Hand-over after my visit to a builder of welding cells for car seat frames and exhausts.

They need a seven-axis arc-welding robot arm on its own pedestal, with wire feeder and torch fitted. Their fixtures have a post in front of the seam, and a six-axis arm hits it. They want 400 a year on a framework order, all alike, so that every plant shares spares.

**The work**
- 4 kg at the wrist, centre of gravity up to 40 mm ahead of the tool mount and 70 mm off its axis. Reach 1,435 mm to the wrist centre.
- Straight seams up to 480 mm long, 800 mm in front of the robot's turning axis and 500 to 1,000 mm above the floor, torch mount pointing down. The elbow must pass from one side of the post to the other while the torch keeps its angle.
- Base turn at least ±150°. Base and shoulder at least 180°/s, wrist bend at least 360°/s.
- Repeatability ±0.1 mm.
- 350 A for half of the time, 1.2 mm wire, two shifts, spatter and grinding dust.

**The cell**
- Floor space for the foot: 550 × 550 mm, on concrete.
- Complete unit no more than 290 kg, for their hoists.
- Their controller gives 200 V three-phase for seven motors, 4.9 kW together. Its cables end in two 42-pole lever-locked plugs.
- Clamps tear off loose cables, so nothing may hang outside the arm between elbow and torch.

**Safety and upkeep**
- A torch that hits a clamp must stop the robot and return to its place.
- If a drive runs away at full speed and load, base, shoulder and elbow must be caught mechanically at both ends of travel.
- Joint positions must survive unplugging the controller.
- Plant fitters must be able to change the torch cable without dismantling a joint.

They pay up to 24,000 dollars for the arm with pedestal, feeder and torch, without controller and welding source.

## Design

**1. Proportions from the highest seam**

With the mount pointing down, a 45° torch puts the end of its wire about 490 mm below the wrist centre and 127 mm nearer the robot. A seam 1,000 high and 800 in front therefore needs the wrist centre 1,490 above the floor and 927 forward.

- The shoulder is 160 forward and 430 above the mounting face. The lower arm is 605 long, the elbow rises 200 and the forearm is 640.
- Reach is 160 + 605 + √(200² + 640²) = 1,435 mm.
- Bolted to the floor, the shoulder would be 1,308 from that wrist centre, and the arm spans only 1,275. A 400 mm pedestal cuts the distance to 1,012.

**2. The seventh joint goes into the lower arm**

A track under the base would need more than the 550 mm of floor. A second roll joint in the forearm would lie along J4 and leave the elbow where it is. A twist joint along the lower arm, J7, swings the elbow past the post. It has ±90° and sits 280 above the shoulder axis, 134 to the right, where the arm passes beside the turret.

**3. Cables through the joints, forearm on one side**

- J1 and J7 have hollow reducers with their motors alongside. A motor on the J1 axis would push the cables outside, where ±150° of turn winds them round the base.
- The J1 passage is 42 mm wide and takes bundles of 17.5, 17 and 12 mm. J7 has 32 mm for a 22 mm trunk.
- The torch cable, 20 mm at its ends, passes a 54 mm pipe in J4 and the 42 mm tool flange.
- A fork-shaped forearm would trap this cable between two beams. One beam, 50 thick with its cover, leaves the other side open for changing it.
- Gas and feeder control run outside the lower arm in a conduit, but only as far as the feeder on the elbow.

**4. Drives**

Torque is in N·m at the joint. Needs that rest on estimated link masses are marked ≈ and remain to be tested.

| Joint | Need | Rated / peak | Speed, °/s |
|---|---|---|---|
| J1 turn | acceleration only | 470 / 900 | 210 |
| J2 shoulder | ≈535, arm stretched | 570 / 1,200 | 210 |
| J7 twist | ≈155 | 180 / 400 | 180 |
| J3 elbow | ≈145 | 245 / 600 | 210 |
| J4 roll | ≈19 | 23 / 57 | 420 |
| J5 bend | 4 × 9.81 × 0.27 + wrist ≈ 15 | 24 / 51 | 420 |
| J6 torch | 4 × 9.81 × 0.07 = 2.7 | 3.6 / 7.5 | 600 |

- J2 gets 4.8 × 141 × 0.85 = 575 from its 1.5 kW motor. The 900 W motor used at J3 would give 2.9 × 141 × 0.85 = 348, which is too little. If the weighed links confirm 535, the larger motor makes a balancer unnecessary, which serves the price.
- A higher ratio wouldn't save the 900 W motor: at its 5,000 rpm and the 180°/s asked, 167 to 1 is the limit, which gives 411. With 141 to 1, J2 reaches 210°/s at 4,935 rpm.
- The motors are 2 × 1.5 kW, 900, 600, 2 × 150 and 100 W: 4.9 kW. Each has a spring brake and an absolute encoder.

**5. Backlash**

- At J1 and J7 the spur gears come before the reducer. Even 0.2 mm of play on J1's 81 mm pitch radius shrinks to 0.2 / 81 / 32.5 × 1,435 = 0.11 mm at full reach.
- At J4 the spur gears follow the gearhead. The same play on a 90 mm radius would move the tip 0.2 / 90 × 490 = 1.1 mm. J4 and J6 therefore have split pinions, held against both tooth flanks by a C spring. J4's holds 28 N·m, above the rated 23; at peak torque it gives way.
- J5 uses a belt into a hollow strain wave unit, which keeps its motor away from the wrist.

**6. What catches a runaway**

- **J1:** a steel pin in the base bends at about 22 kN over 24 mm, 528 J. The stretched arm at full speed brings about 525.
- **J2 forward:** the stretched arm brings ½ × 59 × 3.67² = 397 J, plus about 45 J from its weight. A urethane buffer of Ø30 × 20 takes about 60 J, so this would need seven times its volume, about Ø58 × 39. A one-time crash damper of Ø32 × 48 takes 560 J in 25 mm.
- **J3 folding, J5:** urethane buffers.

**7. Materials and processes at 400 a year**

The price rules out die-casting tools for the links, so they are sand cast and only their seats are milled.

- **Base, turret:** cast and ductile iron. They add no load to J2.
- **Lower arm's bottom half:** ductile iron EN-GJS-500-7. Its root sees an estimated ±58 MPa at J1's peak. A356 has a fatigue limit of about 60, this iron about 130 even when notched. A crash on J1's pin brings 22 kN × 0.166 m = 3,650 N·m, four times that peak and about 235 MPa; the iron yields at 320. It weighs 7.3 kg more than aluminium, but so near J2 that it adds only 7.3 × 9.81 × 0.135 ≈ 10 N·m there.
- **Lower arm's top half, twist case, elbow, forearm, wrist:** aluminium A356, the load-carrying ones in T6. Iron would overload J2. The castings have draft, and 3 mm of stock on most machined faces.
- **Gears:** 16MnCr5, hobbed and hardened, with ground seats.
- **Shafts, tubes, flange, torch parts:** turned.
- **Pedestal, flat covers, brackets:** laser-cut S235, folded where needed. The pedestal is welded.
- **Motor covers and turret hood:** moulded PC-ABS V0. One cover fits both J2 and J3.
- **Bought:** motors, reducers, bearings, seals, belt, buffers, connectors, feeder, torch neck and shock sensor.

**8. Wiring**

- Three harnesses part at plugs in the cable boxes of turret and elbow, so each can be renewed alone.
- The welding lead is 28 × 2.5 = 70 mm² and carries 350 × √0.5 = 247 A, without a joint between base and feeder.
- A battery board under the base's lid keeps the encoders counting. The pack is changed with the controller on, so that no position is lost.

**9. Order of assembly**

1. Bolt the J1 reducer into the turret and set both on the base.
2. Fit the J1 and J2 drives and the base harness.
3. Build the lower arm round J7 on a bench, and bolt it to J2.
4. Add the elbow with J3 and J4, then the forearm with J5.
5. Press the cable liner into the bare wrist, so that the force bypasses J5's bearing. Close the wrist and bolt it on.
6. Fit sensor, torch and feeder, lay the harnesses, and close the covers.
7. Grease with the outlet plugs out, set the zeros, and lift the robot by three eyes onto its pedestal.

In service one lock screw frees the torch from the sensor. The torch cable then comes off by a thread at the torch, one clamp screw behind the feeder's door and the spring terminals of the sensor's wires.

**10. Check against the brief**

- Payload 4 kg: to be tested. The rated torques cover the estimated needs, J2's by only 7%, so weigh the links and work it out again before release.
- Reach: met, 1,435 mm.
- Seams 500 to 1,000 high: met for reach, 1,035 of 1,275 mm at the ends of the highest. Passing the post at constant torch angle: to be tested.
- Base turn: met by the joint, ±170° for ±150°; the life of its cables at both ends is to be tested. Speeds: met, 210, 210 and 420°/s for 180, 180 and 360.
- Repeatability: to be tested.
- 350 A at half duty: cable heating to be tested. 1.2 mm wire: met, tip 1.4 and liner 1.6 mm. Two shifts: gear and bearing lives are to be worked out. Spatter and dust: not shown, see the bare motors below.
- Foot: met, 480 × 480 mm of 550 × 550. Mass: not shown, the estimated 264.8 kg is only 9% under 290; weigh the first complete unit.
- Supply and plugs: met, 200 V, 4.9 kW, two 42-pole sockets.
- No loose cable beyond the elbow: to be tested at the ends of J5. There 776 mm of torch cable span only 470, so the forearm needs a guide for the bow, not in the model yet.
- Torch collision: the sensor trips at 30 N and reseats; its return is to be tested.
- Runaway: **missed**. J1 and J2 forward are caught only if the drive is cut before the stop. A J2 motor that still pushes at its peak adds 1,200 × 0.025 / 0.14 = 214 J, which is more than the damper has left; J1's pin has nothing in hand either. J2 has no backward stop and J3 none at its stretched end. J3's folding buffer takes about 60 J of some 110, enough up to about 150°/s. Before release, J2's backward end and J3's stretched end must get stops, and every stop of J1, J2 and J3 must take the moving arm at full speed with its motor still pushing at its peak. J1's must stay below 30 kN, where the lower arm's root yields. The model doesn't have these changes yet: it still has the present stops of J1, J2 and J3, and none at the two open ends.
- Positions kept when unplugged: met, 5.2 Ah / 7 mA = 743 hours. Torch cable change: met, every joint stays closed.
- Price: not costed; add up quotes against the 24,000 dollars. Sand castings, no balancer, shared motors and covers, and bought drives serve it.

Weak spots, still open:

- The torch cable twists up to 360° over 776 mm and bends tightly, so it is a wearing part; its life is to be tested.
- The outer conduit also bends tightly; compare its bends with its least radius.
- At J1 the cables twist 400°/m over their free length, and 810°/m if only the part on the axis takes it. The encoders' data pairs bear 540, so their jackets must end before J1, as J6's does before J5; in the model they still run through.
- After a J2 crash the damper is replaced, the J2, J7, J3 and wrist reducers are inspected, and the zeros are set again; ask whether the plants can do this.
- The J4 and J5 motors have no covers yet; spatter and dust call for them.

design.py (build123d, millimetres) builds the pieces and their assembly, and ends with product, the parts list, where each made piece names the folder of its shop programs. Its other words: bodies: what moves as one, the first standing still; joins: how the copies of a body hold; joints: a tree, each at 0 in the pose drawn; couples: gears, screws, belts and cables; order: each copy with the way it comes from, and how far; show: about six seconds of the product at work; stands: false if it is held, hung or bolted down; mounted: what a wall, door or bench holds; yearly: how many are made in a year; spec: the ratings, loads, sizes and flows of such a product; drives: what moves each axis; tools: tool points with their payload; harnesses: wires and cables with their ends, holds and runs, cut to length. Part 1 of 5:

FILE: design.py
"""Seven-axis arc welding robot: 4 kg payload, 1435 reach, on its pedestal, with wire feeder and torch.

Every link is drawn in its own frame: X forward, Y to the robot's left, Z up, with the lower arm upright and the
forearm and wrist level. From the floor the axes are J1, J2, J7, J3, J4, J5, J6.
"""
import math
from collections import defaultdict, namedtuple
from contextlib import contextmanager
from functools import cache

from build123d import *


# ---- Skeleton
STAND_H = 400  # pedestal
SHOULDER_X, SHOULDER_Z = 160, 430
LOWER_ARM, ELBOW_RISE, FOREARM, WRIST = 605, 200, 640, 220
TWIST_Y = -134  # J7 runs along the lower arm, to the right of the middle plane
POSE = {"J1": -3, "J2": -50, "J7": 0, "J3": 11, "J4": 5, "J5": 90, "J6": 0}
TRAVEL = {"J1": (-170, 170), "J2": (-70, 145), "J7": (-90, 90), "J3": (-72.6, 70), "J4": (-155, 155), "J5": (-135, 135), "J6": (-205, 205)}
SHOULDER, TWIST, ROLL, BEND = (SHOULDER_X, SHOULDER_Z), (0, TWIST_Y), (0, ELBOW_RISE), (FOREARM, 0)
MIDDLE = (0, 0)
STOCK = 3  # on the machined faces of castings
DRAFT = 1.5
LEAD_IN = 0.6
PLAY = 0.04  # taken off the diameter of pilots and slip fits
TIGHT = 0.02  # interference of press fits. Inner bearing rings sit on m5 journals; outer rings slide into H7 seats

# ---- Spur stages: module, teeth of pinion and wheel
Stage = namedtuple("Stage", "module pinion wheel")
STAGES = {"J1": Stage(1.5, 30, 108), "J7": Stage(1.25, 48, 84), "J4": Stage(1.5, 56, 120), "J6": Stage(1, 60, 100)}


def polar(centre, radius, angle):
    return (centre[0] + radius * math.cos(math.radians(angle)), centre[1] + radius * math.sin(math.radians(angle)))


def ring(centre, circle, count, start=0):
    return [polar(centre, circle / 2, start + 360 * k / count) for k in range(count)]


def centres(stage):
    return stage.module * (stage.pinion + stage.wheel) / 2


# The stages of J4 and J6 follow their gearheads, so their pinions are scissor gears. A C spring turns a thin gear on the pinion's
# hub against the pinion; wound by two teeth, it holds both flanks with 28 N m at J4 and 3.7 N m at J6, more than each is
# rated for. Diameter of the hub, thickness of the thin gear and of the pinion's teeth, the spring's wire and radius, the
# length of its posts
Scissor = namedtuple("Scissor", "hub thick width wire radius post")
SCISSORS, SCISSOR_WIND, POST_AT, POST_D = {"J4": Scissor(50, 10.5, 7, 6.5, 32, 10), "J6": Scissor(30, 6.5, 6, 3.8, 20, 6)}, 2, 18, 4
J7_SWING, J4_SWING = 160, -34  # where the motors of J7 and J4 stand round their axes
J1_MOTOR = polar(MIDDLE, centres(STAGES["J1"]), 180)
J7_MOTOR = polar(TWIST, centres(STAGES["J7"]), J7_SWING)
J4_MOTOR = polar(ROLL, centres(STAGES["J4"]), J4_SWING)
J6_MOTOR = polar(MIDDLE, centres(STAGES["J6"]), -90)

# ---- Base
BASE_R, BASE_H, FOOT, FOOT_H, ANCHOR = 157, 143, 170, 25, 140
DECK_UNDER, DECK = 56, 74  # the J1 carrier stands on the deck
TAIL_X, TAIL_W, TAIL_H = -320, 108, 132  # connector box

# ---- Turret
SKIRT_R, SKIRT_UNDER, SKIRT_TOP = 176, 148, 170
J1_SEAT, J1_ROOF, J1_FACE = 120, 163, 184  # reducer seat, roof of the gear room, motor face
CHEEK_R, J2_SEAT, J2_FACE = 87, -62, 0
TUB_TOP, SIDE_BOX_Y = 260, -166

# ---- Lower arm
HUB2_R, HUB2_IN, HUB2_OUT = 84, -90, -108
BARREL_R, J7_DECK_UNDER, J7_DECK, J7_SEAT, J7_ROOF, J7_FACE = 70, 262, 280, 304, 349, 370
POCKET_Y = -68  # face of the junction box behind the bottom half
HUB3_R, HUB3_IN, HUB3_OUT = 68, -64, -80
ARM_SIDE_Y = -190  # face of the side covers

# ---- Elbow housing
NECK_R, J3_SEAT, J3_FACE = 86, -42, 15
HEAD_R, HEAD_BACK, HEAD_FRONT = 108, 70, 150
POD_R, POD_BACK = 59, 96
ELBOW_BOX_Y, BOX_FLOOR, ELBOW_BOX_UNDER, BOX_TOP = -162, -109, 92, 286

# ---- Forearm and wrist
ROOT_X, ROOT_WALL = 196, 212
BAY_RIM, BAY_FLOOR, BEAM_IN, TIP_R = -95, -65, -60, 45
HUB5_R, HUB5_OUT, HUB5_IN = 40, -51, -22
CASE_R, CASE_POD_R, CASE_BACK, CASE_FRONT = 63, 43, 174, 200


# ---- Ways to draw. An outline is a list of corners (u, v, radius), counter-clockwise, across the axis that is named:
# across X they are (y, z), across Y (x, z), across Z (x, y); w is the level along the axis.
def spot(axis, u, v, w):
    return Vector(*{"X": (w, u, v), "Y": (u, w, v), "Z": (u, v, w)}[axis[-1]])


def corners(points, inset=0):
    """For each corner of an outline that is drawn in by inset: where its arc starts, its middle, its end, and its signed radius."""
    found = []
    for before, here, after in zip(points[-1:] + points[:-1], points, points[1:] + points[:1]):
        p = complex(*here[:2])
        a, b = p - complex(*before[:2]), complex(*after[:2]) - p
        a, b = a / abs(a), b / abs(b)
        turn = math.atan2((b / a).imag, (b / a).real)
        inward = 1j * (a + b) / abs(a + b)
        p += inward * inset / math.cos(turn / 2)
        r = math.copysign(max(here[2] - inset * math.copysign(1, turn), 0.5), turn) if here[2:] and here[2] else 0
        reach = r * math.tan(turn / 2)
        found.append((p - a * reach, p + inward * r * (1 / math.cos(turn / 2) - 1), p + b * reach, r))
    return found


def outline(axis, points, w, inset=0):
    arcs = [[spot(axis, p.real, p.imag, w) for p in arc[:3]] for arc in corners(points, inset)]
    edges = []
    for (start, middle, end), following in zip(arcs, arcs[1:] + arcs[:1]):
        if (end - start).length > 1e-6:
            edges.append(Edge.make_three_point_arc(start, middle, end))
        if (following[0] - end).length > 1e-6:
            edges.append(Edge.make_line(end, following[0]))
    return Wire(edges)


def rect(u0, u1, v0, v1, r=0):
    return [(u0, v0, r), (u1, v0, r), (u1, v1, r), (u0, v1, r)]


def octagon(centre, half, corner, r=0):
    flat = half - corner
    return [(centre[0] + u, centre[1] + v, r)
            for u, v in ((half, -flat), (half, flat), (flat, half), (-flat, half), (-half, flat), (-half, -flat), (-flat, -half), (flat, -half))]


def swung(points, angle, centre=MIDDLE):
    """An outline or a list of places, turned about its origin and set down at centre."""
    turned = [complex(*p[:2]) * complex(*polar(MIDDLE, 1, angle)) + complex(*centre) for p in points]
    return [(q.real, q.imag, *p[2:]) for p, q in zip(points, turned)]


def link(a, ra, b, rb):
    """The outline round two circles."""
    way = math.degrees(math.atan2(b[1] - a[1], b[0] - a[0]))
    open_by = math.degrees(math.acos((ra - rb) / math.dist(a, b)))
    ends = ((b, rb, way, open_by / 2), (a, ra, way + 180, 90 - open_by / 2))
    return [(*polar(c, r / math.cos(math.radians(half)), middle + side * half), r) for c, r, middle, half in ends for side in (-1, 1)]


def about(centre, r, a, b):
    """The corners that lead from corner a round a circle to corner b."""
    first, last = (math.degrees(math.atan2(p[1] - centre[1], p[0] - centre[0]) + side * math.acos(r / math.dist(p[:2], centre)))
                   for p, side in ((a, 1), (b, -1)))
    quarter = (last - first) % 360 / 4
    return [a, *((*polar(centre, r / math.cos(math.radians(quarter)), first + k * quarter), r) for k in (1, 3)), b]


def pad(axis, points, a, b, draft=0, edge=0):
    """An outline at level a, extruded to b with draft, and rounded there."""
    with BuildPart() as solid:
        if draft:
            loft([Face(outline(axis, points, a)), Face(outline(axis, points, b, abs(b - a) * math.tan(math.radians(draft))))], ruled=True)
        else:
            extrude(Face(outline(axis, points, a)), amount=abs(b - a), dir=spot(axis, 0, 0, b - a).normalized())
        if edge:
            fillet(solid.faces().sort_by(Axis((0, 0, 0), spot(axis, 0, 0, b - a)))[-1].edges(), edge)
    return solid.part


def spun(axis, centre, profile):
    """A profile of corners (radius, w, rounding), revolved about the axis through centre."""
    flat = outline("Y", profile, 0)
    frame = Plane(spot(axis, *centre, 0), x_dir=spot(axis, -0.6, -0.8, 0), z_dir=spot(axis, 0, 0, 1))
    with BuildPart() as solid:
        revolve(frame * Face(flat), Axis(frame.origin, frame.z_dir))
    return solid.part


def rod(axis, centre, d, a, b):
    return Solid.make_cylinder(d / 2, abs(b - a), Plane(spot(axis, *centre, min(a, b)), z_dir=spot(axis, 0, 0, 1)))


def flow(axis, rows, section, count=18):
    """A smooth body through rows (w, sizes...), lofted at even steps on curves that never overshoot them."""
    rates = [[(q - p) / (b[0] - a[0]) for p, q in zip(a, b)] for a, b in zip(rows, rows[1:])]
    slopes = [rates[0], *([2 * p * q / (p + q) if p * q > 0 else 0 for p, q in zip(a, b)] for a, b in zip(rates, rates[1:])), rates[-1]]
    wires = []
    for i in range(count):
        w = rows[0][0] + (rows[-1][0] - rows[0][0]) * i / (count - 1)
        k = max(j for j in range(len(rates)) if rows[j][0] <= w)
        h = rows[k + 1][0] - rows[k][0]
        t = (w - rows[k][0]) / h
        sizes = [(1 + 2 * t) * (1 - t) ** 2 * a + t * (1 - t) ** 2 * h * p + t * t * (3 - 2 * t) * b + t * t * (t - 1) * h * q
                 for a, b, p, q in zip(rows[k], rows[k + 1], slopes[k], slopes[k + 1])]
        wires.append(outline(axis, section(*sizes[1:]), w))
    return Solid.make_loft(wires)


def blend(form, solid, radius, above=-math.inf):
    """Adds a solid to the form that is being built, with a fillet wherever the two meet above that height."""
    add(solid)
    fillet([e for e in form.edges(Select.NEW) if e.center().Z > above], radius)


def way(side):
    return spot(side, 0, 0, 1 if side[0] == "+" else -1)


def seat(side, centre, w, turn=0):
    """A place on a face that looks toward side: its z is the face's normal, its x is turned from u toward v."""
    return Plane(spot(side, *centre, w), x_dir=spot(side, *polar(MIDDLE, 1, turn), 0), z_dir=way(side)).location


# ---- Machined features. Each is cut from one side, from level top down to level floor.
Cut = namedtuple("Cut", "kind name side where d top floor pitch", defaults=[0])
PITCH = {3: 0.5, 4: 0.7, 5: 0.8, 6: 1, 8: 1.25, 10: 1.5, 12: 1.75, 16: 2}
CLEAR = {3: 3.4, 4: 4.5, 5: 5.5, 6: 6.6, 8: 9, 10: 11, 12: 13.5, 16: 18}
HEAD = {3: 5.5, 4: 7, 5: 8.5, 6: 10, 8: 13, 10: 16, 12: 18}
WASHERS = {5: (5.3, 10, 1), 6: (6.4, 12, 1.6), 8: (8.4, 16, 1.6), 10: (10.5, 20, 2), 12: (13, 24, 2.5), 16: (17, 30, 3)}  # ISO 7089
FLARE = 30  # degrees a side


def face(name, side, points, top, floor):
    return Cut("face", name, side, points, 0, top, floor)


def pocket(name, side, points, top, floor):
    return Cut("pocket", name, side, points, 0, top, floor)


def sink(name, side, places, d, top, floor):
    return Cut("sink", name, side, places, d, top, floor)


def bore(name, side, centre, d, top, floor):
    """A fine-bored seat with a lead-in."""
    return Cut("bore", name, side, [centre], d, top, floor)


def drill(name, side, places, d, top, floor):
    return Cut("drill", name, side, places, d, top, floor)


def ream(name, side, places, d, top, floor):
    return Cut("ream", name, side, places, d, top, floor)


def tap(name, side, places, d, top, depth, pitch=None):
    return Cut("tap", name, side, places, d, top, top - depth * (1 if side[0] == "+" else -1), pitch or PITCH[d])


def back_face(name, side, centre, d, top, floor):
    """A flat on the far side of a wall, cut through the hole in its middle."""
    return Cut("back", name, side, [centre], d, top, floor)


def flare(name, side, centre, d, top, floor):
    """A lead-in at the far end of a bore."""
    return Cut("flare", name, side, [centre], d, top, floor)


def tap_drill(cut):
    return round(cut.d - cut.pitch + 0.001, 1)


def cutters(cuts):
    """The solids that a list of machined features takes away."""
    solids = []
    for cut in cuts:
        out, r = 1 if cut.side[0] == "+" else -1, cut.d / 2
        if not cut.d:
            solids.append(pad(cut.side, cut.where, cut.floor, cut.top + out))
            continue
        profile = [(r, cut.top + out / 2), (r, cut.floor), (0, cut.floor)]
        if cut.kind == "bore":
            profile[:1] = [(r + LEAD_IN + 0.1, cut.top + out * 0.1), (r, cut.top - out * LEAD_IN)]
        if cut.kind == "drill":
            profile[-1] = (0, cut.floor - out * r * math.tan(math.radians(20)))
        if cut.kind == "back":
            profile[0] = (r, cut.top)
        if cut.kind == "flare":
            slope = math.tan(math.radians(FLARE))
            profile[:2] = [(r - slope, cut.top + out), (r + slope * abs(cut.top - cut.floor), cut.floor)]
        if cut.kind == "tap":
            core, end = tap_drill(cut) / 2, cut.floor - out * 2 * cut.pitch
            profile[-1:] = [(core, cut.floor), (core, end), (0, end - out * core * math.tan(math.radians(20)))]
        shape = spun(cut.side, MIDDLE, [(0, profile[0][1]), *profile])
        solids += [Pos(spot(cut.side, *place, 0)) * shape for place in cut.where]
    return solids


def machined(form, rooms, cuts):
    """A casting or blank, less its cored rooms, less what is milled, then what is drilled."""
    with BuildPart() as piece:
        add(form)
        for room in rooms:
            add(room, mode=Mode.SUBTRACT)
        for cut in cuts:
            add(cutters([cut]), mode=Mode.SUBTRACT, clean=False)
    return piece.part


# ---- Bought drives, each drawn about z with its mounting face on z = 0 and its output toward +z
Servo = namedtuple("Servo", "label bought frame length flange pilot circle screw shaft reach key grams plugs")
# Power and encoder plugs: round ones, screwed on and sealed to IP67; those of J6 lie under its closed cover
BIG_PLUGS, SMALL_PLUGS, COVERED_PLUGS = ("M17 7", "M12 8"), ("M12 power 6", "M8 6"), ("Micro-Fit 2x3", "JST GH 6")
ROUND_SOCKETS = {"M17 7": (21.4, 10.2), "M12 8": (15.4, 9.2), "M12 power 6": (18.4, 9.2), "M8 6": (11.4, 7.2)}
FLAT_SOCKETS = {"Micro-Fit 2x3": (10.3, 7.3, 6.2), "JST GH 6": (9.2, 4.6, 3.2)}
# Ratings are at 3000 rpm. With 0.58 N m to the ampere, J2 at its top speed of 4935 rpm raises 175 V against the 200 V rail.
MAIN_SERVO = Servo("Main servo", "1.5 kW, 4.8 N m, 8.2 A", 110, 132, 12, 95, 130, 8, 19, 39, 6, 6200, BIG_PLUGS)
ELBOW_SERVO = Servo("Elbow servo", "900 W, 2.9 N m, 5 A", 110, 132, 12, 95, 130, 8, 19, 39, 6, 5000, BIG_PLUGS)
TWIST_SERVO = Servo("Twist servo", "600 W, 1.9 N m, 3.6 A", 80, 132, 8, 70, 90, 5, 16, 38, 5, 3200, BIG_PLUGS)
ROLL_SERVO = Servo("Roll servo", "150 W, 0.48 N m, 1.3 A", 60, 100, 6, 50, 70, 4, 11, 25, 4, 1250, SMALL_PLUGS)
BEND_SERVO = Servo("Bend servo", "150 W, 0.48 N m, 1.6 A", 40, 100, 5, 30, 46, 3, 8, 20, 3, 780, SMALL_PLUGS)
WRIST_SERVO = Servo("Wrist servo", "100 W, 0.32 N m, 0.9 A", 40, 88, 5, 30, 46, 3, 8, 20, 3, 620, COVERED_PLUGS)
SERVOS = {"J1": MAIN_SERVO, "J2": MAIN_SERVO, "J7": TWIST_SERVO, "J3": ELBOW_SERVO, "J4": ROLL_SERVO, "J5": BEND_SERVO, "J6": WRIST_SERVO}
STATOR_END, BRAKE_END, SOCKET_AT = 0.6, 0.8, 0.9  # shares of a servo's length


def key_top(servo):
    return servo.shaft / 2 + 0.4 * servo.key


def sockets(servo):
    """The mouths of the power and the encoder socket; they look toward +x."""
    return [(servo.frame / 2 - 12, 2 + side * (7 + servo.frame / 16), -SOCKET_AT * servo.length) for side in (-1, 1)]


@cache
def make_servo_stator(s):
    with BuildPart() as stator:
        add(pad("Z", octagon(MIDDLE, s.frame / 2, 0.08 * s.frame), 0, -s.flange))
        with BuildSketch(Plane.XY.offset(-s.flange)):
            RegularPolygon(s.frame / 2 - 1, 8, major_radius=False, rotation=22.5)
        extrude(amount=s.flange - STATOR_END * s.length)
        add(spun("Z", MIDDLE, [(0, 0), ((s.pilot - PLAY) / 2, 0), ((s.pilot - PLAY) / 2, 2), (s.pilot / 2 - 0.5, 2.5), (0, 2.5)]))
        add(rod("Z", MIDDLE, 0.5 * s.frame + 1, -s.flange, 4 - STATOR_END * s.length), mode=Mode.SUBTRACT)
        Hole(s.shaft / 2 + 1.05)
        with PolarLocations(s.circle / 2, 4, 45):
            Hole(CLEAR[s.screw] / 2)
    return stator.part


@cache
def make_servo_rotor(s):
    core, journal, back = s.frame / 4, s.shaft / 2 + 1, 4.2 - STATOR_END * s.length
    with BuildPart() as rotor:
        add(spun("Z", MIDDLE, [(0, s.reach), (s.shaft / 2 - 0.5, s.reach), (s.shaft / 2 - 0.01, s.reach - 0.5), (s.shaft / 2 - 0.01, 4), (journal, 4),
                               (journal, -s.flange - 0.2),
                               (core, -s.flange - 0.2), (core, back), (journal, back), (journal, -BRAKE_END * s.length - 2), (0, -BRAKE_END * s.length - 2)]))
        add(pad("X", rect(-s.key / 2 + 0.01, s.key / 2 - 0.01, 6, s.reach - 2, s.key / 3), 0, key_top(s)))
        if s.shaft > 12:
            with Locations((0, 0, s.reach)):
                Hole(3, 16)
    return rotor.part


@cache
def make_servo_brake(s):
    with BuildPart() as brake:
        with BuildSketch(Plane.XY.offset(-STATOR_END * s.length)):
            RegularPolygon(s.frame / 2 - 1.5, 8, major_radius=False, rotation=22.5)
            Circle(s.shaft / 2 + 1.05, mode=Mode.SUBTRACT)
        extrude(amount=(STATOR_END - BRAKE_END) * s.length)
    return brake.part


@cache
def make_servo_encoder(s):
    half = max(19.5, 0.3 * s.frame)
    with BuildPart() as encoder:
        add(pad("Z", [(-half, -half, 0.9 * half), (sockets(s)[0][0], -half, 1), (sockets(s)[0][0], half, 1), (-half, half, 0.9 * half)], -BRAKE_END * s.length,
                -s.length))
        add(rod("Z", MIDDLE, s.shaft + 3, -BRAKE_END * s.length, -BRAKE_END * s.length - 2.5), mode=Mode.SUBTRACT)
        for mouth, plug in zip(sockets(s), s.plugs):
            with BuildSketch(Plane.YZ.offset(mouth[0])):
                with Locations(mouth[1:]):
                    if plug in ROUND_SOCKETS:
                        d, deep = ROUND_SOCKETS[plug]
                        Circle(d / 2)
                        Circle(d / 4, mode=Mode.SUBTRACT)
                    else:
                        wide, high, deep = FLAT_SOCKETS[plug]
                        Rectangle(wide, high)
            extrude(amount=-deep, mode=Mode.SUBTRACT)
    return encoder.part


# A cycloidal reducer: its case is piloted in the link that bears the motor, its carrier in the other link.
Cycloid = namedtuple("Cycloid", "bought ratio od flange nose pilot depth case_holes case_screw carrier out carrier_holes carrier_screw tube sleeve grams")
CYCLOIDS = {
    "J1": Cycloid("hollow cycloidal reducer 222, 32.5 to 1, 490 N m", 32.5, 222, 20, 20, 182, 18, ring(MIDDLE, 204, 8, 22.5), 10, 150, 46,
                  ring(MIDDLE, 120, 10, 18), 10, 50, 27, 14600),
    "J2": Cycloid("cycloidal reducer 172, 141 to 1, 600 N m", 141, 172, 26, 0, 136, 32, ring(MIDDLE, 155, 12, 15), 8, 122, 31, ring(MIDDLE, 96, 8, 22.5), 12, 0,
                  0, 8900),
    "J7": Cycloid("hollow cycloidal reducer 140, 75 to 1, 180 N m", 75, 140, 22, 0, 112, 22, ring(MIDDLE, 126, 8, 22.5), 6, 98, 27,
                  [polar(MIDDLE, 36, a + b) for a in (0, 180) for b in (-27, 0, 27)], 8, 40, 29, 4600),
    "J3": Cycloid("cycloidal reducer 134, 121 to 1, 245 N m", 121, 134, 20, 0, 104, 28, ring(MIDDLE, 120, 8, 22.5), 6, 92, 25, ring(MIDDLE, 66, 6), 10, 0, 0,
                  3800)}
SPIGOT = 3  # how deep a carrier sits in its link
INPUT_D, INPUT_L = 30, 58  # input gear of J2 and J3, from the motor's face
PIN_D, PIN_L = 10, 20  # a dowel clocks each carrier in its link
PIN_LAND, PIN_PLAY, PIN_FLANK = 2, 0.01, 30  # the spigot alone centres, so it is a diamond pin: land, undersize of its head, slope of its flanks
HUB_RING = 30  # an O-ring in the face of the J2 and J3 carriers closes their middle


def pin_holes(c):
    """A carrier's two dowel holes, in the widest gaps of its bolt circle."""
    pairs = [ring(MIDDLE, 2 * math.hypot(*c.carrier_holes[0]), 2, start) for start in (0, 90)]
    return max(pairs, key=lambda pair: round(min(math.dist(pair[0], hole) for hole in c.carrier_holes)))


def sleeve_holes(c):
    return ring(MIDDLE, c.tube + 32, 6)


CORD, GROOVE_DEPTH, GROOVE_W, GROOVE_AT = 2, 1.6, 2.7, 10.5  # an O-ring on each reducer's pilot keeps the grease in


def o_ring_groove(pilot, z):
    return [(r, z + side * GROOVE_W / 2) for side in (-1, 1) for r in ((pilot - PLAY) / 2, pilot / 2 - GROOVE_DEPTH)[::-side]]


def make_o_ring(pilot):
    with BuildPart() as seal:
        Torus(pilot / 2 - GROOVE_DEPTH + CORD / 2, CORD / 2)
    return seal.part


def make_cycloid_case(c):
    r = (c.pilot - PLAY) / 2
    nose = [(r, c.flange), (r, c.flange + c.nose)] if c.nose else []
    with BuildPart() as case:
        add(spun("Z", MIDDLE, [(c.carrier / 2 + 0.05, -c.depth), (r - 1, -c.depth), (r, 1 - c.depth), *o_ring_groove(c.pilot, -GROOVE_AT), (r, 0),
                               (c.od / 2, 0, 0.8), (c.od / 2, c.flange, 0.8), *nose,
                               (c.carrier / 2 + 0.05, c.flange + c.nose), (c.carrier / 2 + 0.05, 12.05), (c.carrier / 2 + 3.05, 12.05),
                               (c.carrier / 2 + 3.05, -8.05), (c.carrier / 2 + 0.05, -8.05)]))
        with Locations(*[(*p, c.flange) for p in c.case_holes]):
            CounterBoreHole(CLEAR[c.case_screw] / 2, HEAD[c.case_screw] / 2 + 0.3, c.case_screw)
    return case.part


def make_cycloid_carrier(c):
    r, inside = c.carrier / 2, c.tube / 2 + 8.05 if c.tube else INPUT_D / 2 + 0.3
    through = c.tube / 2 + 0.05 if c.tube else 10
    if c.tube:
        mouth = [(c.tube / 2 + GROOVE_DEPTH, c.out), (c.tube / 2 + GROOVE_DEPTH, c.out - GROOVE_W), (through, c.out - GROOVE_W)]
    else:
        outer, inner = (HUB_RING / 2 - GROOVE_DEPTH + (CORD + side * GROOVE_W) / 2 for side in (1, -1))
        mouth = [(outer, c.out), (outer, c.out - GROOVE_DEPTH), (inner, c.out - GROOVE_DEPTH), (inner, c.out), (through, c.out)]
    with BuildPart() as carrier:
        add(spun("Z", MIDDLE, [(inside, -c.depth), (r, -c.depth), (r, -8), (r + 3, -8), (r + 3, 12), (r, 12), (r, c.out - 4), (r - PLAY / 2, c.out - 4),
                               (r - PLAY / 2, c.out - 0.5), (r - 0.5, c.out),
                               *mouth, (through, 2.1), (inside, 2.1)]))
        with Locations(*[(*p, c.out) for p in c.carrier_holes]):
            Hole(c.carrier_screw / 2, 2 * c.carrier_screw)
        with Locations(*[(*p, c.out) for p in pin_holes(c)]):
            Hole(PIN_D / 2 + 0.01, PIN_L / 2 + 1)
    return carrier.part


def make_cycloid_sleeve(c):
    """The hollow input of J1 and J7, with the flange for the centre gear."""
    r = c.tube / 2
    with BuildPart() as sleeve:
        add(spun("Z", MIDDLE, [(r + 1, 2), (r + 1, -c.sleeve - 2.5), (r + 7.5, -c.sleeve - 2.5), (r + 8 - PLAY / 2, -c.sleeve - 2),
                               (r + 8 - PLAY / 2, -c.sleeve), (r + 22, -c.sleeve),
                               (r + 22, -c.depth - 0.1), (r + 8, -c.depth - 0.1), (r + 8, 2)]))
        with Locations(*sleeve_holes(c)):
            Hole(2.5)
    return sleeve.part


@cache
def make_input_gear():
    # the sun gear that comes with the J2 and J3 reducers, without its teeth
    s = MAIN_SERVO
    with BuildPart() as gear:
        add(spun("Z", MIDDLE, [(s.shaft / 2, 4), (INPUT_D / 2 - 1, 4), (INPUT_D / 2, 6), (INPUT_D / 2, 44), (9, 46), (9, INPUT_L), (3.3, INPUT_L),
                               (3.3, s.reach + 1), (s.shaft / 2, s.reach + 1)]))
        add(pad("Z", rect(0, key_top(s) + 0.3, -s.key / 2, s.key / 2), 3, s.reach), mode=Mode.SUBTRACT)
    return gear.part


# A strain wave gearhead: the motor is screwed to its back, and turns the wave generator by its key.
Gearhead = namedtuple("Gearhead", "bought ratio servo od flange pilot nose back holes screw output out out_holes out_screw grams")
GEARHEADS = {"J4": Gearhead("strain wave gearbox 20, 30 to 1, 15 N m", 30, ROLL_SERVO, 116, 9, 90, 14, 26, ring(MIDDLE, 104, 6), 5, 52, 18, ring(MIDDLE, 38, 6),
                            5, 1300),
             "J6": Gearhead("strain wave gearbox 11, 30 to 1, 2.2 N m", 30, WRIST_SERVO, 58, 6, 40, 8, 24, ring(MIDDLE, 50, 4), 3, 30, 11, ring(MIDDLE, 22, 6),
                            3, 260)}
STUB = {"J4": 20, "J6": 10}  # the output's pilot for its pinion
O_RINGS = {f"{joint} O-ring": unit.pilot for joint, unit in {**CYCLOIDS, **GEARHEADS}.items()}
O_RINGS.update({f"{joint} tube O-ring": c.tube + 2 * GROOVE_DEPTH for joint, c in CYCLOIDS.items() if c.tube}, **{"Hub O-ring": HUB_RING})


def make_gearhead_housing(g):
    s = g.servo
    with BuildPart() as housing:
        add(spun("Z", MIDDLE, [(0, -g.flange), (g.od / 2, -g.flange, 0.8), (g.od / 2, 0), ((g.pilot - PLAY) / 2, 0), *o_ring_groove(g.pilot, g.nose / 2),
                               ((g.pilot - PLAY) / 2, g.nose - 1), (g.pilot / 2 - 1, g.nose), (0, g.nose)]))
        add(pad("Z", octagon(MIDDLE, s.frame / 2, 0.08 * s.frame), -g.flange, -g.back))
        add(spun("Z", MIDDLE, [(0, -g.back), (s.pilot / 2, -g.back), (s.pilot / 2, 3 - g.back), (s.shaft + 0.3, 3 - g.back), (s.shaft + 0.3, 0),
                               (g.output / 2 + 2.05, 0),
                               (g.output / 2 + 2.05, 5.1), (g.output / 2 + 0.05, 5.1), (g.output / 2 + 0.05, g.nose), (0, g.nose)]), mode=Mode.SUBTRACT)
        with Locations(*g.holes):
            Hole(CLEAR[g.screw] / 2)
        add([rod("Z", p, s.screw, -g.back, 3 * s.screw - g.back) for p in ring(MIDDLE, s.circle, 4, 45)], mode=Mode.SUBTRACT)
    return housing.part


def make_gearhead_output(g, stub):
    r = g.output / 2
    with BuildPart() as output:
        add(spun("Z", MIDDLE, [(0, 0.05), (r + 2, 0.05), (r + 2, 5.05), (r, 5.05), (r, g.nose + 0.5), (r + 3, g.nose + 0.5), (r + 3, g.out),
                               ((stub - PLAY) / 2, g.out), ((stub - PLAY) / 2, g.out + 3.5), (stub / 2 - 0.5, g.out + 4), (0, g.out + 4)]))
        with Locations(*[(*p, g.out) for p in g.out_holes]):
            Hole(g.out_screw / 2, 2.5 * g.out_screw)
    return output.part


def make_wave_generator(g):
    s = g.servo
    with BuildPart() as hub:
        add(rod("Z", MIDDLE, 2 * s.shaft, 4, g.back - 0.2))
        Hole(s.shaft / 2)
        add(pad("Z", rect(0, key_top(s) + 0.2, -s.key / 2, s.key / 2), 0, g.back), mode=Mode.SUBTRACT)
    return hub.part


# The flat, hollow strain wave unit of J5
BEND_UNIT = "strain wave reducer, flat hollow unit 20, 80 to 1, 24 N m, peak 51 N m, bore 17"
BEND_RATIO, BEND_OD, BEND_FLANGE, BEND_PILOT, BEND_DEPTH, BEND_OUTPUT, BEND_OUT, BEND_SHAFT, BEND_BORE = 80, 90, 8, 70, 10, 50, 14, 24, 17
BEND_HOLES, BEND_OUT_HOLES, BEND_KEY = ring(MIDDLE, 81, 8, 22.5), ring(MIDDLE, 38, 6, 30), 3


def make_bend_housing():
    r, inside = (BEND_PILOT - PLAY) / 2, BEND_OUTPUT / 2 + 0.05
    with BuildPart() as housing:
        add(spun("Z", MIDDLE, [(BEND_SHAFT / 2 + 0.05, -BEND_DEPTH), (r - 0.6, -BEND_DEPTH), (r, 0.6 - BEND_DEPTH), (r, 0), (BEND_OD / 2, 0),
                               (BEND_OD / 2, BEND_FLANGE, 0.6), (inside, BEND_FLANGE),
                               (inside, 5.05), (inside + 2, 5.05), (inside + 2, -0.05), (18.3, -0.05), (18.3, -6.05), (BEND_SHAFT / 2 + 0.05, -6.05)]))
        with Locations(*[(*p, BEND_FLANGE) for p in BEND_HOLES]):
            CounterBoreHole(CLEAR[3] / 2, 3, 3)
    return housing.part


def make_bend_output():
    r = BEND_OUTPUT / 2
    with BuildPart() as output:
        add(spun("Z", MIDDLE, [(BEND_BORE / 2, 0), (r + 2, 0), (r + 2, 5), (r - PLAY / 2, 5), (r - PLAY / 2, BEND_OUT - 0.5), (r - 0.5, BEND_OUT),
                               (BEND_BORE / 2, BEND_OUT)]))
        with Locations(*[(*p, BEND_OUT) for p in BEND_OUT_HOLES]):
            Hole(2, 11)
    return output.part


def make_bend_input():
    r = BEND_SHAFT / 2 - 0.01
    with BuildPart() as shaft:
        add(spun("Z", MIDDLE, [(BEND_BORE / 2, -26), (r - 0.5, -26), (r, -25.5), (r, -6), (18, -6), (18, -0.2), (BEND_BORE / 2, -0.2)]))
        add(pad("X", rect(0.01 - BEND_KEY / 2, BEND_KEY / 2 - 0.01, -24, -12, 1), r - 1, BEND_SHAFT / 2 + 0.4 * BEND_KEY))
    return shaft.part


# J5 belt: HTD 3M, 6 wide
BELT_PITCH, BELT_W, BELT_TEETH, BELT_LAND, BELT_BACK, MOTOR_TEETH, DRIVEN_TEETH = 3, 6, 288, 0.38, 0.8, 36, 36
BELT_CENTRES, BELT_SLOPE = (BELT_TEETH - DRIVEN_TEETH) * BELT_PITCH / 2, 5.8
J5_MOTOR = polar(BEND, BELT_CENTRES, 180 + BELT_SLOPE)
PULLEY_Y, PULLEY_HUB, PULLEY_FACE = -71, 6, 7


def pitch_radius(teeth):
    return teeth * BELT_PITCH / (2 * math.pi)


def make_pulley(teeth, d, key):
    r = pitch_radius(teeth) - BELT_LAND
    with BuildPart() as pulley:
        add(rod("Z", MIDDLE, d + 12, 0, PULLEY_HUB))
        add([rod("Z", MIDDLE, 2 * r + 4, z, z + 1) for z in (PULLEY_HUB, PULLEY_HUB + 1 + PULLEY_FACE)])
        with BuildSketch(Plane.XY.offset(PULLEY_HUB + 1)):
            Circle(r)
            with PolarLocations(r - 0.3, teeth):
                Circle(0.95, mode=Mode.SUBTRACT)
        extrude(amount=PULLEY_FACE)
        Hole(d / 2)
        add(rod("Y", (0, PULLEY_HUB / 2), 4, 0, d + 6), mode=Mode.SUBTRACT)
        add(pad("Z", rect(0, d / 2 + 0.4 * key + 0.2, -key / 2, key / 2), 0, 20), mode=Mode.SUBTRACT)
    return pulley.part


def make_belt():
    # drawn from its land to its back, without teeth
    with BuildPart() as belt:
        for out, mode in ((BELT_BACK, Mode.ADD), (-BELT_LAND, Mode.SUBTRACT)):
            add(pad("Z", link(MIDDLE, pitch_radius(DRIVEN_TEETH) + out, (BELT_CENTRES, 0), pitch_radius(MOTOR_TEETH) + out), -BELT_W / 2, BELT_W / 2),
                mode=mode)
    return belt.part


# ---- Bearings and seals: bore, outside, width
CENTRE_BEARING = {"J1": (60, 78, 10), "J7": (50, 65, 7)}
BEARING_FLOAT = 0.5  # the reducer locates a centre gear, so the seat of its bearing is this much deeper than the ring
CENTRE_SEAT = {joint: width + BEARING_FLOAT for joint, (_, _, width) in CENTRE_BEARING.items()}
TUBE_SEAL = {"J1": (50, 72, 8), "J7": (40, 62, 7)}
INPUT_SEAL, ROLL_REAR_SEAL, ROLL_FRONT_SEAL, FLANGE_SEAL = (INPUT_D, 47, 7), (70, 90, 10), (110, 130, 12), (48, 62, 7)
FLANGE_BEARING, ROLL_BEARING = (50, 66, 8), (80, 165, 22)  # crossed rollers, preloaded as sold
ROLL_INNER_HOLES, ROLL_OUTER_HOLES = ring(MIDDLE, 97, 10), ring(MIDDLE, 148, 10)


@cache
def make_bearing_ring(size, outer):
    # the rolling elements are a ridge on the inner ring
    d, od, w = size
    mid, ridge = (d + od) / 4, (od - d) / 12
    race = [(mid - ridge, 0), (mid - ridge, w / 4), (mid + ridge, w / 4), (mid + ridge, 3 * w / 4), (mid - ridge, 3 * w / 4), (mid - ridge, w)]
    groove = [(mid, 0), (mid, w / 4 - 0.03), (mid + ridge + 0.03, w / 4 - 0.03), (mid + ridge + 0.03, 3 * w / 4 + 0.03), (mid, 3 * w / 4 + 0.03), (mid, w)]
    with BuildPart() as piece:
        add(spun("Z", MIDDLE, [*groove, (od / 2, w, 0.4), (od / 2, 0, 0.4)] if outer else [*race, (d / 2, w, 0.4), (d / 2, 0, 0.4)]))
        if size == ROLL_BEARING:
            with Locations(*[(*p, w) for p in (ROLL_OUTER_HOLES if outer else ROLL_INNER_HOLES)]):
                CounterBoreHole(2.75, 4.75, 5.4) if outer else Hole(2.5)
    return piece.part


@cache
def make_lip_seal(size):
    d, od, w = size
    with BuildPart() as seal:
        add(spun("Z", MIDDLE, [(d / 2 + 1, 0), (od / 2, 0), (od / 2, w - 0.6), (od / 2 - 0.4, w), (od / 2 - 2, w), (od / 2 - 2, 2), (d / 2 + 3, 2),
                               (d / 2 + 3, w - 1), (d / 2, w - 1), (d / 2, w - 3)]))
    return seal.part


# ---- Fasteners and fittings
@cache
def make_screw(d, length):
    """ISO 4762."""
    with BuildPart() as screw:
        add(spun("Z", MIDDLE, [(0, -length), (0.4 * d, -length), (d / 2, 0.1 * d - length), (d / 2, 0), (HEAD[d] / 2, 0), (HEAD[d] / 2, 0.9 * d),
                               (HEAD[d] / 2 - 0.1 * d, d), (0, d)]))
        with BuildSketch(Plane.XY.offset(d)):
            RegularPolygon(0.4 * d, 6, major_radius=False)
        extrude(amount=-0.55 * d, mode=Mode.SUBTRACT)
    return screw.part


@cache
def make_set_screw(d, length):
    """ISO 4026."""
    with BuildPart() as screw:
        add(spun("Z", MIDDLE, [(0, -length), (0.33 * d, -length), (d / 2, 0.17 * d - length), (d / 2, 0), (0, 0)]))
        with BuildSketch():
            RegularPolygon(d / 4, 6, major_radius=False)
        extrude(amount=-length / 3, mode=Mode.SUBTRACT)
    return screw.part


def make_hex_bolt(d, length, flats, head):
    """ISO 4017."""
    with BuildPart() as bolt:
        with BuildSketch():
            RegularPolygon(flats / 2, 6, major_radius=False)
        extrude(amount=head)
        add(spun("Z", MIDDLE, [(0, 0), (flats / 2 + 2, 0), (flats / 2 + 2, head - 1.4), (flats / 2 - 0.4, head), (0, head)]), mode=Mode.INTERSECT)
        add(spun("Z", MIDDLE, [(0, -length), (d / 2 - 0.6, -length), (d / 2, 0.6 - length), (d / 2, 0), (0, 0)]))
    return bolt.part


def make_floor_anchor(plate):
    # M16 stud with its nut and washer, without the length that lies in the concrete
    with BuildPart() as anchor:
        add(spun("Z", MIDDLE, [(0, -plate), (8, -plate), (8, 0), (15, 0), (15, 3), (8, 3), (8, 25), (7, 26), (0, 26)]))
        with BuildSketch(Plane.XY.offset(3)):
            RegularPolygon(12, 6, major_radius=False)
        extrude(amount=14.8)
    return anchor.part


def make_flat_ring(d, od, thick):
    with BuildPart() as washer:
        with BuildSketch():
            Circle(od / 2)
            Circle(d / 2, mode=Mode.SUBTRACT)
        extrude(amount=thick)
    return washer.part


def make_dowel(d, length):
    """ISO 2338."""
    with BuildPart() as pin:
        add(rod("Z", MIDDLE, d, 0, length))
        chamfer(pin.edges().filter_by(GeomType.CIRCLE), d / 10)
    return pin.part


def make_diamond_pin():
    """A round shank that is pressed in just below the face, and a head that bears on two lands, toward +y and -y."""
    shank, head, shoulder, tip = (PIN_D + TIGHT) / 2, (PIN_D - PIN_PLAY) / 2, PIN_L / 2 - 0.5, PIN_D / 10
    slope = math.tan(math.radians(PIN_FLANK))
    apex = math.sqrt(head ** 2 - (PIN_LAND / 2) ** 2) + PIN_LAND / 2 / slope
    with BuildPart() as pin:
        add(spun("Z", MIDDLE, [(0, 0), (shank - tip, 0), (shank, tip), (shank, shoulder), (head, shoulder), (head, PIN_L - tip), (head - tip, PIN_L), (0, PIN_L)]))
        with BuildSketch(Plane.XY.offset(shoulder)):
            Circle(PIN_D)
            Polygon((apex * slope, 0), (0, apex), (-apex * slope, 0), (0, -apex), mode=Mode.SUBTRACT)
        extrude(amount=PIN_L, mode=Mode.SUBTRACT)
    return pin.part


def make_spring_pin(d, length):
    """ISO 8752, as it sits in its hole."""
    with BuildPart() as pin:
        add(make_dowel(d, length))
        Hole(0.3 * d)
        add(pad("Z", rect(0, d, -0.15, 0.15), 0, length), mode=Mode.SUBTRACT)
    return pin.part


def make_eye_bolt():
    """DIN 580 M10."""
    with BuildPart() as eye:
        add(spun("Z", MIDDLE, [(0, -17), (4.2, -17), (5, -16), (5, 0), (12.5, 0), (12.5, 3), (8, 8), (0, 8)]))
        with Locations(Location((0, 0, 23), (90, 0, 90))):
            Torus(17.5, 5)
    return eye.part


PAD_D, PAD_H = 20, 12


def make_stop_pad():
    with BuildPart() as buffer:
        add(spun("Z", MIDDLE, [(2.75, 0), (PAD_D / 2, 0), (PAD_D / 2, PAD_H, 2), (4.6, PAD_H), (4.6, 4), (2.75, 4)]))
    return buffer.part


# The buffer of J3 is bonded to its stud
BUFFER_D, BUFFER_H, BUFFER_STUD = 30, 20, 10


def make_stop_buffer():
    return spun("Z", MIDDLE, [(0, -BUFFER_STUD), (3.2, -BUFFER_STUD), (4, 0.8 - BUFFER_STUD), (4, 0), (BUFFER_D / 2, 0), (BUFFER_D / 2, BUFFER_H, 3), (0, BUFFER_H)])


# The crash damper is the forward stop of J2, at full speed and load. It crushes for good
DAMPER_D, DAMPER_L, DAMPER_THREAD, DAMPER_STUD = 32, 48, 12, 15


def make_stop_damper():
    r = DAMPER_THREAD / 2
    with BuildPart() as damper:
        add(spun("Z", MIDDLE, [(0, -DAMPER_STUD), (r - 1, -DAMPER_STUD), (r, 1 - DAMPER_STUD), (r, 0), (DAMPER_D / 2, 0), (DAMPER_D / 2, DAMPER_L, 3),
                               (0, DAMPER_L)]))
    return damper.part


def make_grease_nipple():
    """DIN 71412 A, M6."""
    with BuildPart() as nipple:
        add(spun("Z", MIDDLE, [(0, -5.5), (2.5, -5.5), (3, -5), (3, 3), (2, 5), (2, 6), (3.25, 7.5), (2, 10), (0, 10)]))
        with BuildSketch():
            RegularPolygon(3.5, 6, major_radius=False)
        extrude(amount=3)
    return nipple.part


PLUG_D, PLUG_PITCH, PLUG_L = 10, 1, 8


def make_grease_plug():
    """DIN 906 M10 x 1."""
    with BuildPart() as plug:
        add(spun("Z", MIDDLE, [(0, -PLUG_L), (PLUG_D / 2 - 0.7, -PLUG_L), (PLUG_D / 2, 0.7 - PLUG_L), (PLUG_D / 2, 0), (0, 0)]))
        with BuildSketch():
            RegularPolygon(2.5, 6, major_radius=False)
        extrude(amount=-4, mode=Mode.SUBTRACT)
    return plug.part


# Cable saddles: bundle, height of its middle above the seat, screw. Saddles and conduit flanges are split, and are closed
# round the laid harness; each is drawn and fitted as one piece
Saddle = namedtuple("Saddle", "d rise screw")
SADDLES = {"Trunk saddle": Saddle(17, 11, 4), "Loom saddle": Saddle(14, 10, 4), "Conduit saddle": Saddle(21, 34, 5), "Sleeve saddle": Saddle(23, 13.5, 5),
           "Hose saddle": Saddle(12, 8, 4),
           "Branch saddle": Saddle(9, 7, 4), "Tall branch saddle": Saddle(9, 34, 4), "Lead saddle": Saddle(5, 5, 3), "Tall lead saddle": Saddle(5, 28, 3)}
EAR = 3  # thickness of a saddle's ears


def ears(saddle, centre=MIDDLE, along=0):
    """A saddle's two screws, when its cable runs at the angle along."""
    return ring(centre, saddle.d + 5 + HEAD[saddle.screw], 2, along + 90)


def make_saddle(saddle):
    half, reach = saddle.screw + 2, ears(saddle)[0][1] + saddle.screw
    with BuildPart() as clamp:
        add(pad("Z", rect(-half, half, -reach, reach, 2), 0, EAR))
        r = saddle.d / 2 + 2
        add(pad("X", [(-r, 0), (r, 0), (r, saddle.rise + r, r), (-r, saddle.rise + r, r)], -half, half))
        add(rod("X", (0, saddle.rise), saddle.d, -half, half), mode=Mode.SUBTRACT)
        with Locations(*ears(saddle)):
            Hole(CLEAR[saddle.screw] / 2)
    return clamp.part


GLAND_D, GLAND_H, GLAND_SPAN = 21, 10, 47


def make_conduit_flange():
    with BuildPart() as gland:
        with BuildSketch():
            SlotOverall(GLAND_SPAN + 9, 14)
        extrude(amount=EAR)
        add(spun("Z", MIDDLE, [(0, 0), (GLAND_D / 2 + 8.5, 0), (GLAND_D / 2 + 6.5, GLAND_H, 1), (0, GLAND_H)]))
        Hole(GLAND_D / 2)
        with PolarLocations(GLAND_SPAN / 2, 2):
            Hole(CLEAR[4] / 2)
    return gland.part


# Split cable entries: outline, thickness, ways (place, diameter) and M4 screws. Each is a two-part frame with slit rubber
# inserts, closed round the laid harness, and drawn as one piece
Entry = namedtuple("Entry", "outline thick ways screws")
SLEEVE_X, SLEEVE_SHELF, ENTRY_X, ENTRY_AT = -25, 208, 54, (-130, 218)
HOSE_WAY = (SLEEVE_X - 10, SLEEVE_SHELF + SADDLES["Sleeve saddle"].rise)

ENTRIES = {
    "Twin clamp": Entry(rect(-13, 13, -35, 35, 6), 12, {"turret": ((0, 10), 17), "turret weld": ((0, -10), 17)}, ring(MIDDLE, 58, 2, 90)),
    "Elbow entry": Entry(swung(rect(-29, 29, -49, 49, 6), 0, ENTRY_AT), 17,
                         {"weld entry": ((-130, 200), 17), "motor entry": ((-121, 240), 9), "wrist entry": ((-139, 240), 9)},
                         swung([(u, v) for u in (-16, 16) for v in (-41.5, 41.5)], 0, ENTRY_AT)),
    "Hose entry": Entry(swung(rect(-24, 24, -13, 35, 4), 0, HOSE_WAY), 5, {"hose entry": (HOSE_WAY, 12)}, swung([(-18, 12), (18, 12)], 0, HOSE_WAY))}


def make_cable_entry(entry):
    with BuildPart() as frame:
        add(pad("Z", entry.outline, 0, entry.thick))
        for place, d in entry.ways.values():
            with Locations(place):
                Hole(d / 2)
            fillet(frame.edges(Select.LAST).filter_by(GeomType.CIRCLE), 1)
        with Locations(*entry.screws):
            Hole(CLEAR[4] / 2)
    return frame.part


def make_grommet(d, hole, sheet):
    """Blind, if d is 0."""
    with BuildPart() as grommet:
        r, edge = hole / 2, 0.8 if d else 0
        add(spun("Z", MIDDLE, [(d / 2, -2, edge), (r, -2), (r + 1.2, 0), (r, 0), (r, sheet), (r + 2, sheet), (r + 2, sheet + 2, 1), (d / 2, sheet + 2, edge)]))
    return grommet.part


# ---- The outer forms of the castings, with the stock on their machined faces
RIB_AT = 33.5
FOOT_CORNER = [(BASE_R - 1, 78, 20), (FOOT, 112, 8), (FOOT, 154, 8), (154, FOOT, 8), (112, FOOT, 8), (78, BASE_R - 1, 20)]


@cache
def base_form():
    with BuildPart() as form:
        add(pad("Z", [p for k in range(4) for p in swung(FOOT_CORNER, 90 * k)], -STOCK, FOOT_H, DRAFT, 3))
        blend(form, spun("Z", MIDDLE, [(0, -STOCK), (BASE_R + 1, -STOCK), (BASE_R - 3, BASE_H, 3), (0, BASE_H)]), 5, above=0)
        with BuildPart(mode=Mode.PRIVATE) as rib:  # two run out to each foot
            add(pad("Y", [(125, 10), (188, 10), (188, 22), (125, 76)], -5.5, 5.5))
            fillet([e for e in rib.edges() if 0.1 < abs(e.tangent_at().Z) < 0.9], 3)
        add([Rot(0, 0, angle) * Pos(0, side * RIB_AT, 0) * rib.part for side in (-1, 1) for angle in (45, 135, 225, 315)])
        add(pad("Z", rect(TAIL_X - 2 * STOCK, -100, -TAIL_W - 2, TAIL_W + 2, 5), 2, TAIL_H + STOCK, DRAFT, 6))
        for angle in (0, 90, 270):  # datum pads
            add(pad("Z", swung(rect(140, BASE_R + 6, -13, 13, 2), angle), -STOCK, FOOT_H + 2, DRAFT, 1.5))
    return form.part


COLUMN_SIDE = about(SHOULDER, CHEEK_R, (120, 160), (22, 160))
COLUMN_FRONT = [(-42, 150), (84, 150), (54, 346), (J2_FACE + STOCK, 362, 58), (J2_FACE + STOCK, 540), (J2_SEAT - STOCK, 540), (J2_SEAT - STOCK, 335, 200)]
TUB = [(-178, -56, 14), (-156, -78, 14), (-78, -86, 8), (-78, -112, 4), (44, -112, 4), (44, 112, 12), (6, 160, 12), (-52, 160, 12), (-78, 134, 12),
       (-78, 86, 8), (-156, 78, 14), (-178, 56, 14)]
SIDE_BOX = [(-82, 156, 4), (72, 156, 4), (108, 204, 6), (108, TUB_TOP + STOCK, 6), (-82, TUB_TOP + STOCK, 6)]
# The robot hangs in three slings
EYE, EYE_TOP, REAR_EYES, REAR_EYE_TOP = (94, -33), 498, [(-116, y) for y in (-107, 107)], SKIRT_TOP + 3
NAME_PLATE, NAME_PLATE_Y, NAME_PLATE_SCREWS = rect(-45, -1, 180, 222, 2), 160, [(x, z) for x in (-40, -6) for z in (185, 217)]
J1_ZERO_AT, J3_ZERO_AT = 125, -78
# The J2 stop: the damper looks forward from a lug under the shoulder, and a dog on the lower arm meets it just past the forward limit.
# The damper's radius from J2 and its plane, half the width of lug and dog, and the lug's back, seat and cast front
J2_STOP_R, J2_STOP_Y, J2_STOP_HALF, J2_LUG_BACK, J2_LUG_SEAT, J2_LUG_FRONT = 140, -101, 20, 72, 108, 113
J2_DAMPER, J2_STOP_OUT = (J2_STOP_Y, SHOULDER_Z - J2_STOP_R), J2_STOP_Y - J2_STOP_HALF


@cache
def turret_form():
    with BuildPart() as column:
        add(pad("Y", COLUMN_SIDE, -100, 100))
        add(pad("X", COLUMN_FRONT, -100, 300), mode=Mode.INTERSECT)
        left = [f for f in column.faces() if f.normal_at().Y > 0.9 and f.center().Z < 340]
        fillet([e for e in left[0].edges() if abs(e.tangent_at().Z) > 0.5], 14)
        fillet([e for e in column.edges() if e.center().Y < -40 and e.center().Z > SKIRT_TOP and abs(e.tangent_at().X) < 0.99], 4)
    with BuildPart() as form:
        add(spun("Z", MIDDLE, [(0, J1_SEAT - STOCK), (117, J1_SEAT - STOCK), (119, SKIRT_UNDER, 4), (SKIRT_R, SKIRT_UNDER, 2), (SKIRT_R - 1, SKIRT_TOP, 5),
                               (0, SKIRT_TOP)]))
        add(pad("Z", rect(-80, 80, -200, SIDE_BOX_Y - STOCK), 140, 180), mode=Mode.SUBTRACT)
        add(spun("Z", J1_MOTOR, [(0, 122), (36, 122, 5), (37, 155), (0, 155)]))  # round the J1 pinion
        blend(form, column.part, 10)
        add(pad("Z", TUB, SKIRT_UNDER + 2.5, TUB_TOP + STOCK, DRAFT))
        add(pad("Y", SIDE_BOX, SIDE_BOX_Y - STOCK, -106, 0, 3))
        add(pad("Z", rect(10, 92, -115, -30, 4), 160, 222, DRAFT, 2))  # step between cable box and column
        add(pad("X", rect(-101, -56, SKIRT_TOP + 2, 212, 4), 100, 62, 3), mode=Mode.SUBTRACT)
        lug = rect(J2_LUG_BACK, J2_LUG_FRONT, J2_DAMPER[1] - J2_STOP_HALF, J2_DAMPER[1] + J2_STOP_HALF, 4)
        blend(form, pad("Y", lug, -45, J2_STOP_OUT, DRAFT, 2), 10)  # carries the J2 damper
        add(spun("Z", EYE, [(0, 440), (16, 440, 8), (15, EYE_TOP + STOCK), (0, EYE_TOP + STOCK)]))
        add([spun("Z", p, [(0, 160), (15.5, 160), (15, REAR_EYE_TOP + STOCK), (0, REAR_EYE_TOP + STOCK)]) for p in REAR_EYES])
        add(pad("Z", rect(-48, 2, 151, NAME_PLATE_Y + 4, 3), 160, 226, DRAFT))  # seat of the name plate
        add(pad("Z", swung(rect(138, SKIRT_R + 12, -16, 16, 3), J1_ZERO_AT), SKIRT_UNDER + 1, SKIRT_TOP + 3, DRAFT, 2))  # zero lug of J1
        add(pad("Z", swung(rect(150, SKIRT_R + 1, -14, 14, 3), -33), SKIRT_UNDER + 1, SKIRT_TOP + 5, DRAFT, 2))
    return form.part


# Rows of the lower arm: z, x from and to, y from and to, corner radius, and how much narrower the back is
BOTTOM_ROWS = [(-20, -76, 76, -104, -93, 4, 0), (15, -76, 76, -122, -93, 7, 8), (55, -70, 70, -156, -93, 10, 22), (95, -60, 60, -180, -92, 14, 20),
               (140, -55, 55, -186, -90, 16, 4),
               (205, -55, 55, -186, -87, 18, 0), (240, -59, 59, -191, -78, 36, 0), (J7_DECK + STOCK, -68, 68, -202, -66, 63, 0)]
TOP_ROWS = [(J7_FACE - STOCK, -28, 62, -192, -77, 32, 0), (400, -28, 56, -186, -83, 22, 0), (440, -28, 53, -179, -85, 16, 0), (495, -28, 52, -150, -80, 14, 0),
            (515, -29, 54, -138, -75, 13, 0),
            (545, -44, 58, -120, -68, 12, 0), (585, -62, 62, -98, -67, 8, 0), (LOWER_ARM + 20, -60, 60, -78, -67, 4, 0)]
J3_LUG, J3_BLOCK = (80, -62), 70
# The dog's face leans forward, so that it stands square to the damper at half its stroke
J2_DOG, J2_DOG_LEAN, J2_DOG_FACE = swung(rect(-J2_STOP_HALF, J2_STOP_HALF, -22, 23, 11), 0, (J2_STOP_Y, J2_STOP_R)), 27, 15
JUNCTION = [(-124, 168, 14), (-46, 128, 6), (-46, 268, 6), (-124, 268, 14)]
BOTTOM_SIDE, TOP_SIDE = rect(-42, 42, 140, 228, 10), rect(-27, 48, 382, 452, 10)


def arm_section(x0, x1, y0, y1, r, taper):
    return [(x0, y0 + taper, r), (x1, y0, r), (x1, y1, r), (x0, y1, r)]


@cache
def bottom_form():
    with BuildPart() as form:
        add(flow("Z", BOTTOM_ROWS, arm_section))
        blend(form, pad("Y", JUNCTION, POCKET_Y + STOCK, -140, DRAFT, 8), 6)  # junction box
        add(spun("Y", MIDDLE, [(0, -230), (80, -230), (64, HUB2_OUT - 1, 6), (0, HUB2_OUT - 1)]), mode=Mode.SUBTRACT)  # scoop round the hub screws
        add(spun("Y", MIDDLE, [(0, HUB2_OUT - STOCK), (HUB2_R, HUB2_OUT - STOCK, 7), (HUB2_R + 1, HUB2_IN + STOCK), (0, HUB2_IN + STOCK)]))
        add(pad("Y", BOTTOM_SIDE, -165, ARM_SIDE_Y - STOCK))  # seat of the side cover
        dog = Rot(0, J2_DOG_LEAN, 0) * pad("X", J2_DOG, -42, J2_DOG_FACE, DRAFT, 2)
        add(dog & pad("X", rect(-130, -70, 80, 180), 38, 100))  # meets the J2 damper
    return form.part


@cache
def twist_case_form():
    with BuildPart() as form:
        add(spun("Z", TWIST, [(0, J7_SEAT - STOCK), (BARREL_R - 1, J7_SEAT - STOCK), (BARREL_R + 0.4, J7_FACE - 8), (BARREL_R - 7, J7_FACE + STOCK),
                              (0, J7_FACE + STOCK)]))
        for level, edge in ((J7_FACE + STOCK, 0), (316, 10)):  # motor seat, round the pinion
            add(pad("Z", octagon((J7_MOTOR[0] + 6, J7_MOTOR[1]), 61, 24, 14), J7_FACE - 8, level, DRAFT, edge))
    return form.part


@cache
def top_form():
    with BuildPart() as form:
        add(flow("Z", TOP_ROWS, arm_section))
        add(spun("Y", (0, LOWER_ARM), [(0, -200), (90, -200), (50, HUB3_OUT - 1, 5), (0, HUB3_OUT - 1)]), mode=Mode.SUBTRACT)
        add(spun("Y", (0, LOWER_ARM), [(0, HUB3_OUT - STOCK), (HUB3_R, HUB3_OUT - STOCK, 6), (HUB3_R + 1, HUB3_IN + STOCK), (0, HUB3_IN + STOCK)]))
        add(pad("X", rect(-98, -63, 510, 540, 6), 40, 73, 3, 2))  # meets the J3 buffer just past the folded limit
        add(pad("Y", TOP_SIDE, -160, ARM_SIDE_Y - STOCK))
    return form.part


NECK_SIDE = [*about(MIDDLE, NECK_R, (HEAD_BACK + 4, 104), (HEAD_FRONT - 4, 88, 40)),
             (HEAD_FRONT - 4, 140), (HEAD_BACK + 4, 140)]
ELBOW_BOX = [(56, 136, 12), (100, ELBOW_BOX_UNDER, 8), (149, ELBOW_BOX_UNDER, 6), (149, 236, 20), (116, BOX_TOP, 20), (56, BOX_TOP, 14)]
POD_COVE = [(70, 20), (124, 20), (124, 57), (97, 52, 22), (70, 76)]
POD_WEB = [(0, -10), (J3_FACE + 2, -10), (J3_FACE + 2, 70, 60), (J4_MOTOR[0], 70), (J4_MOTOR[0], 170), (0, 170)]
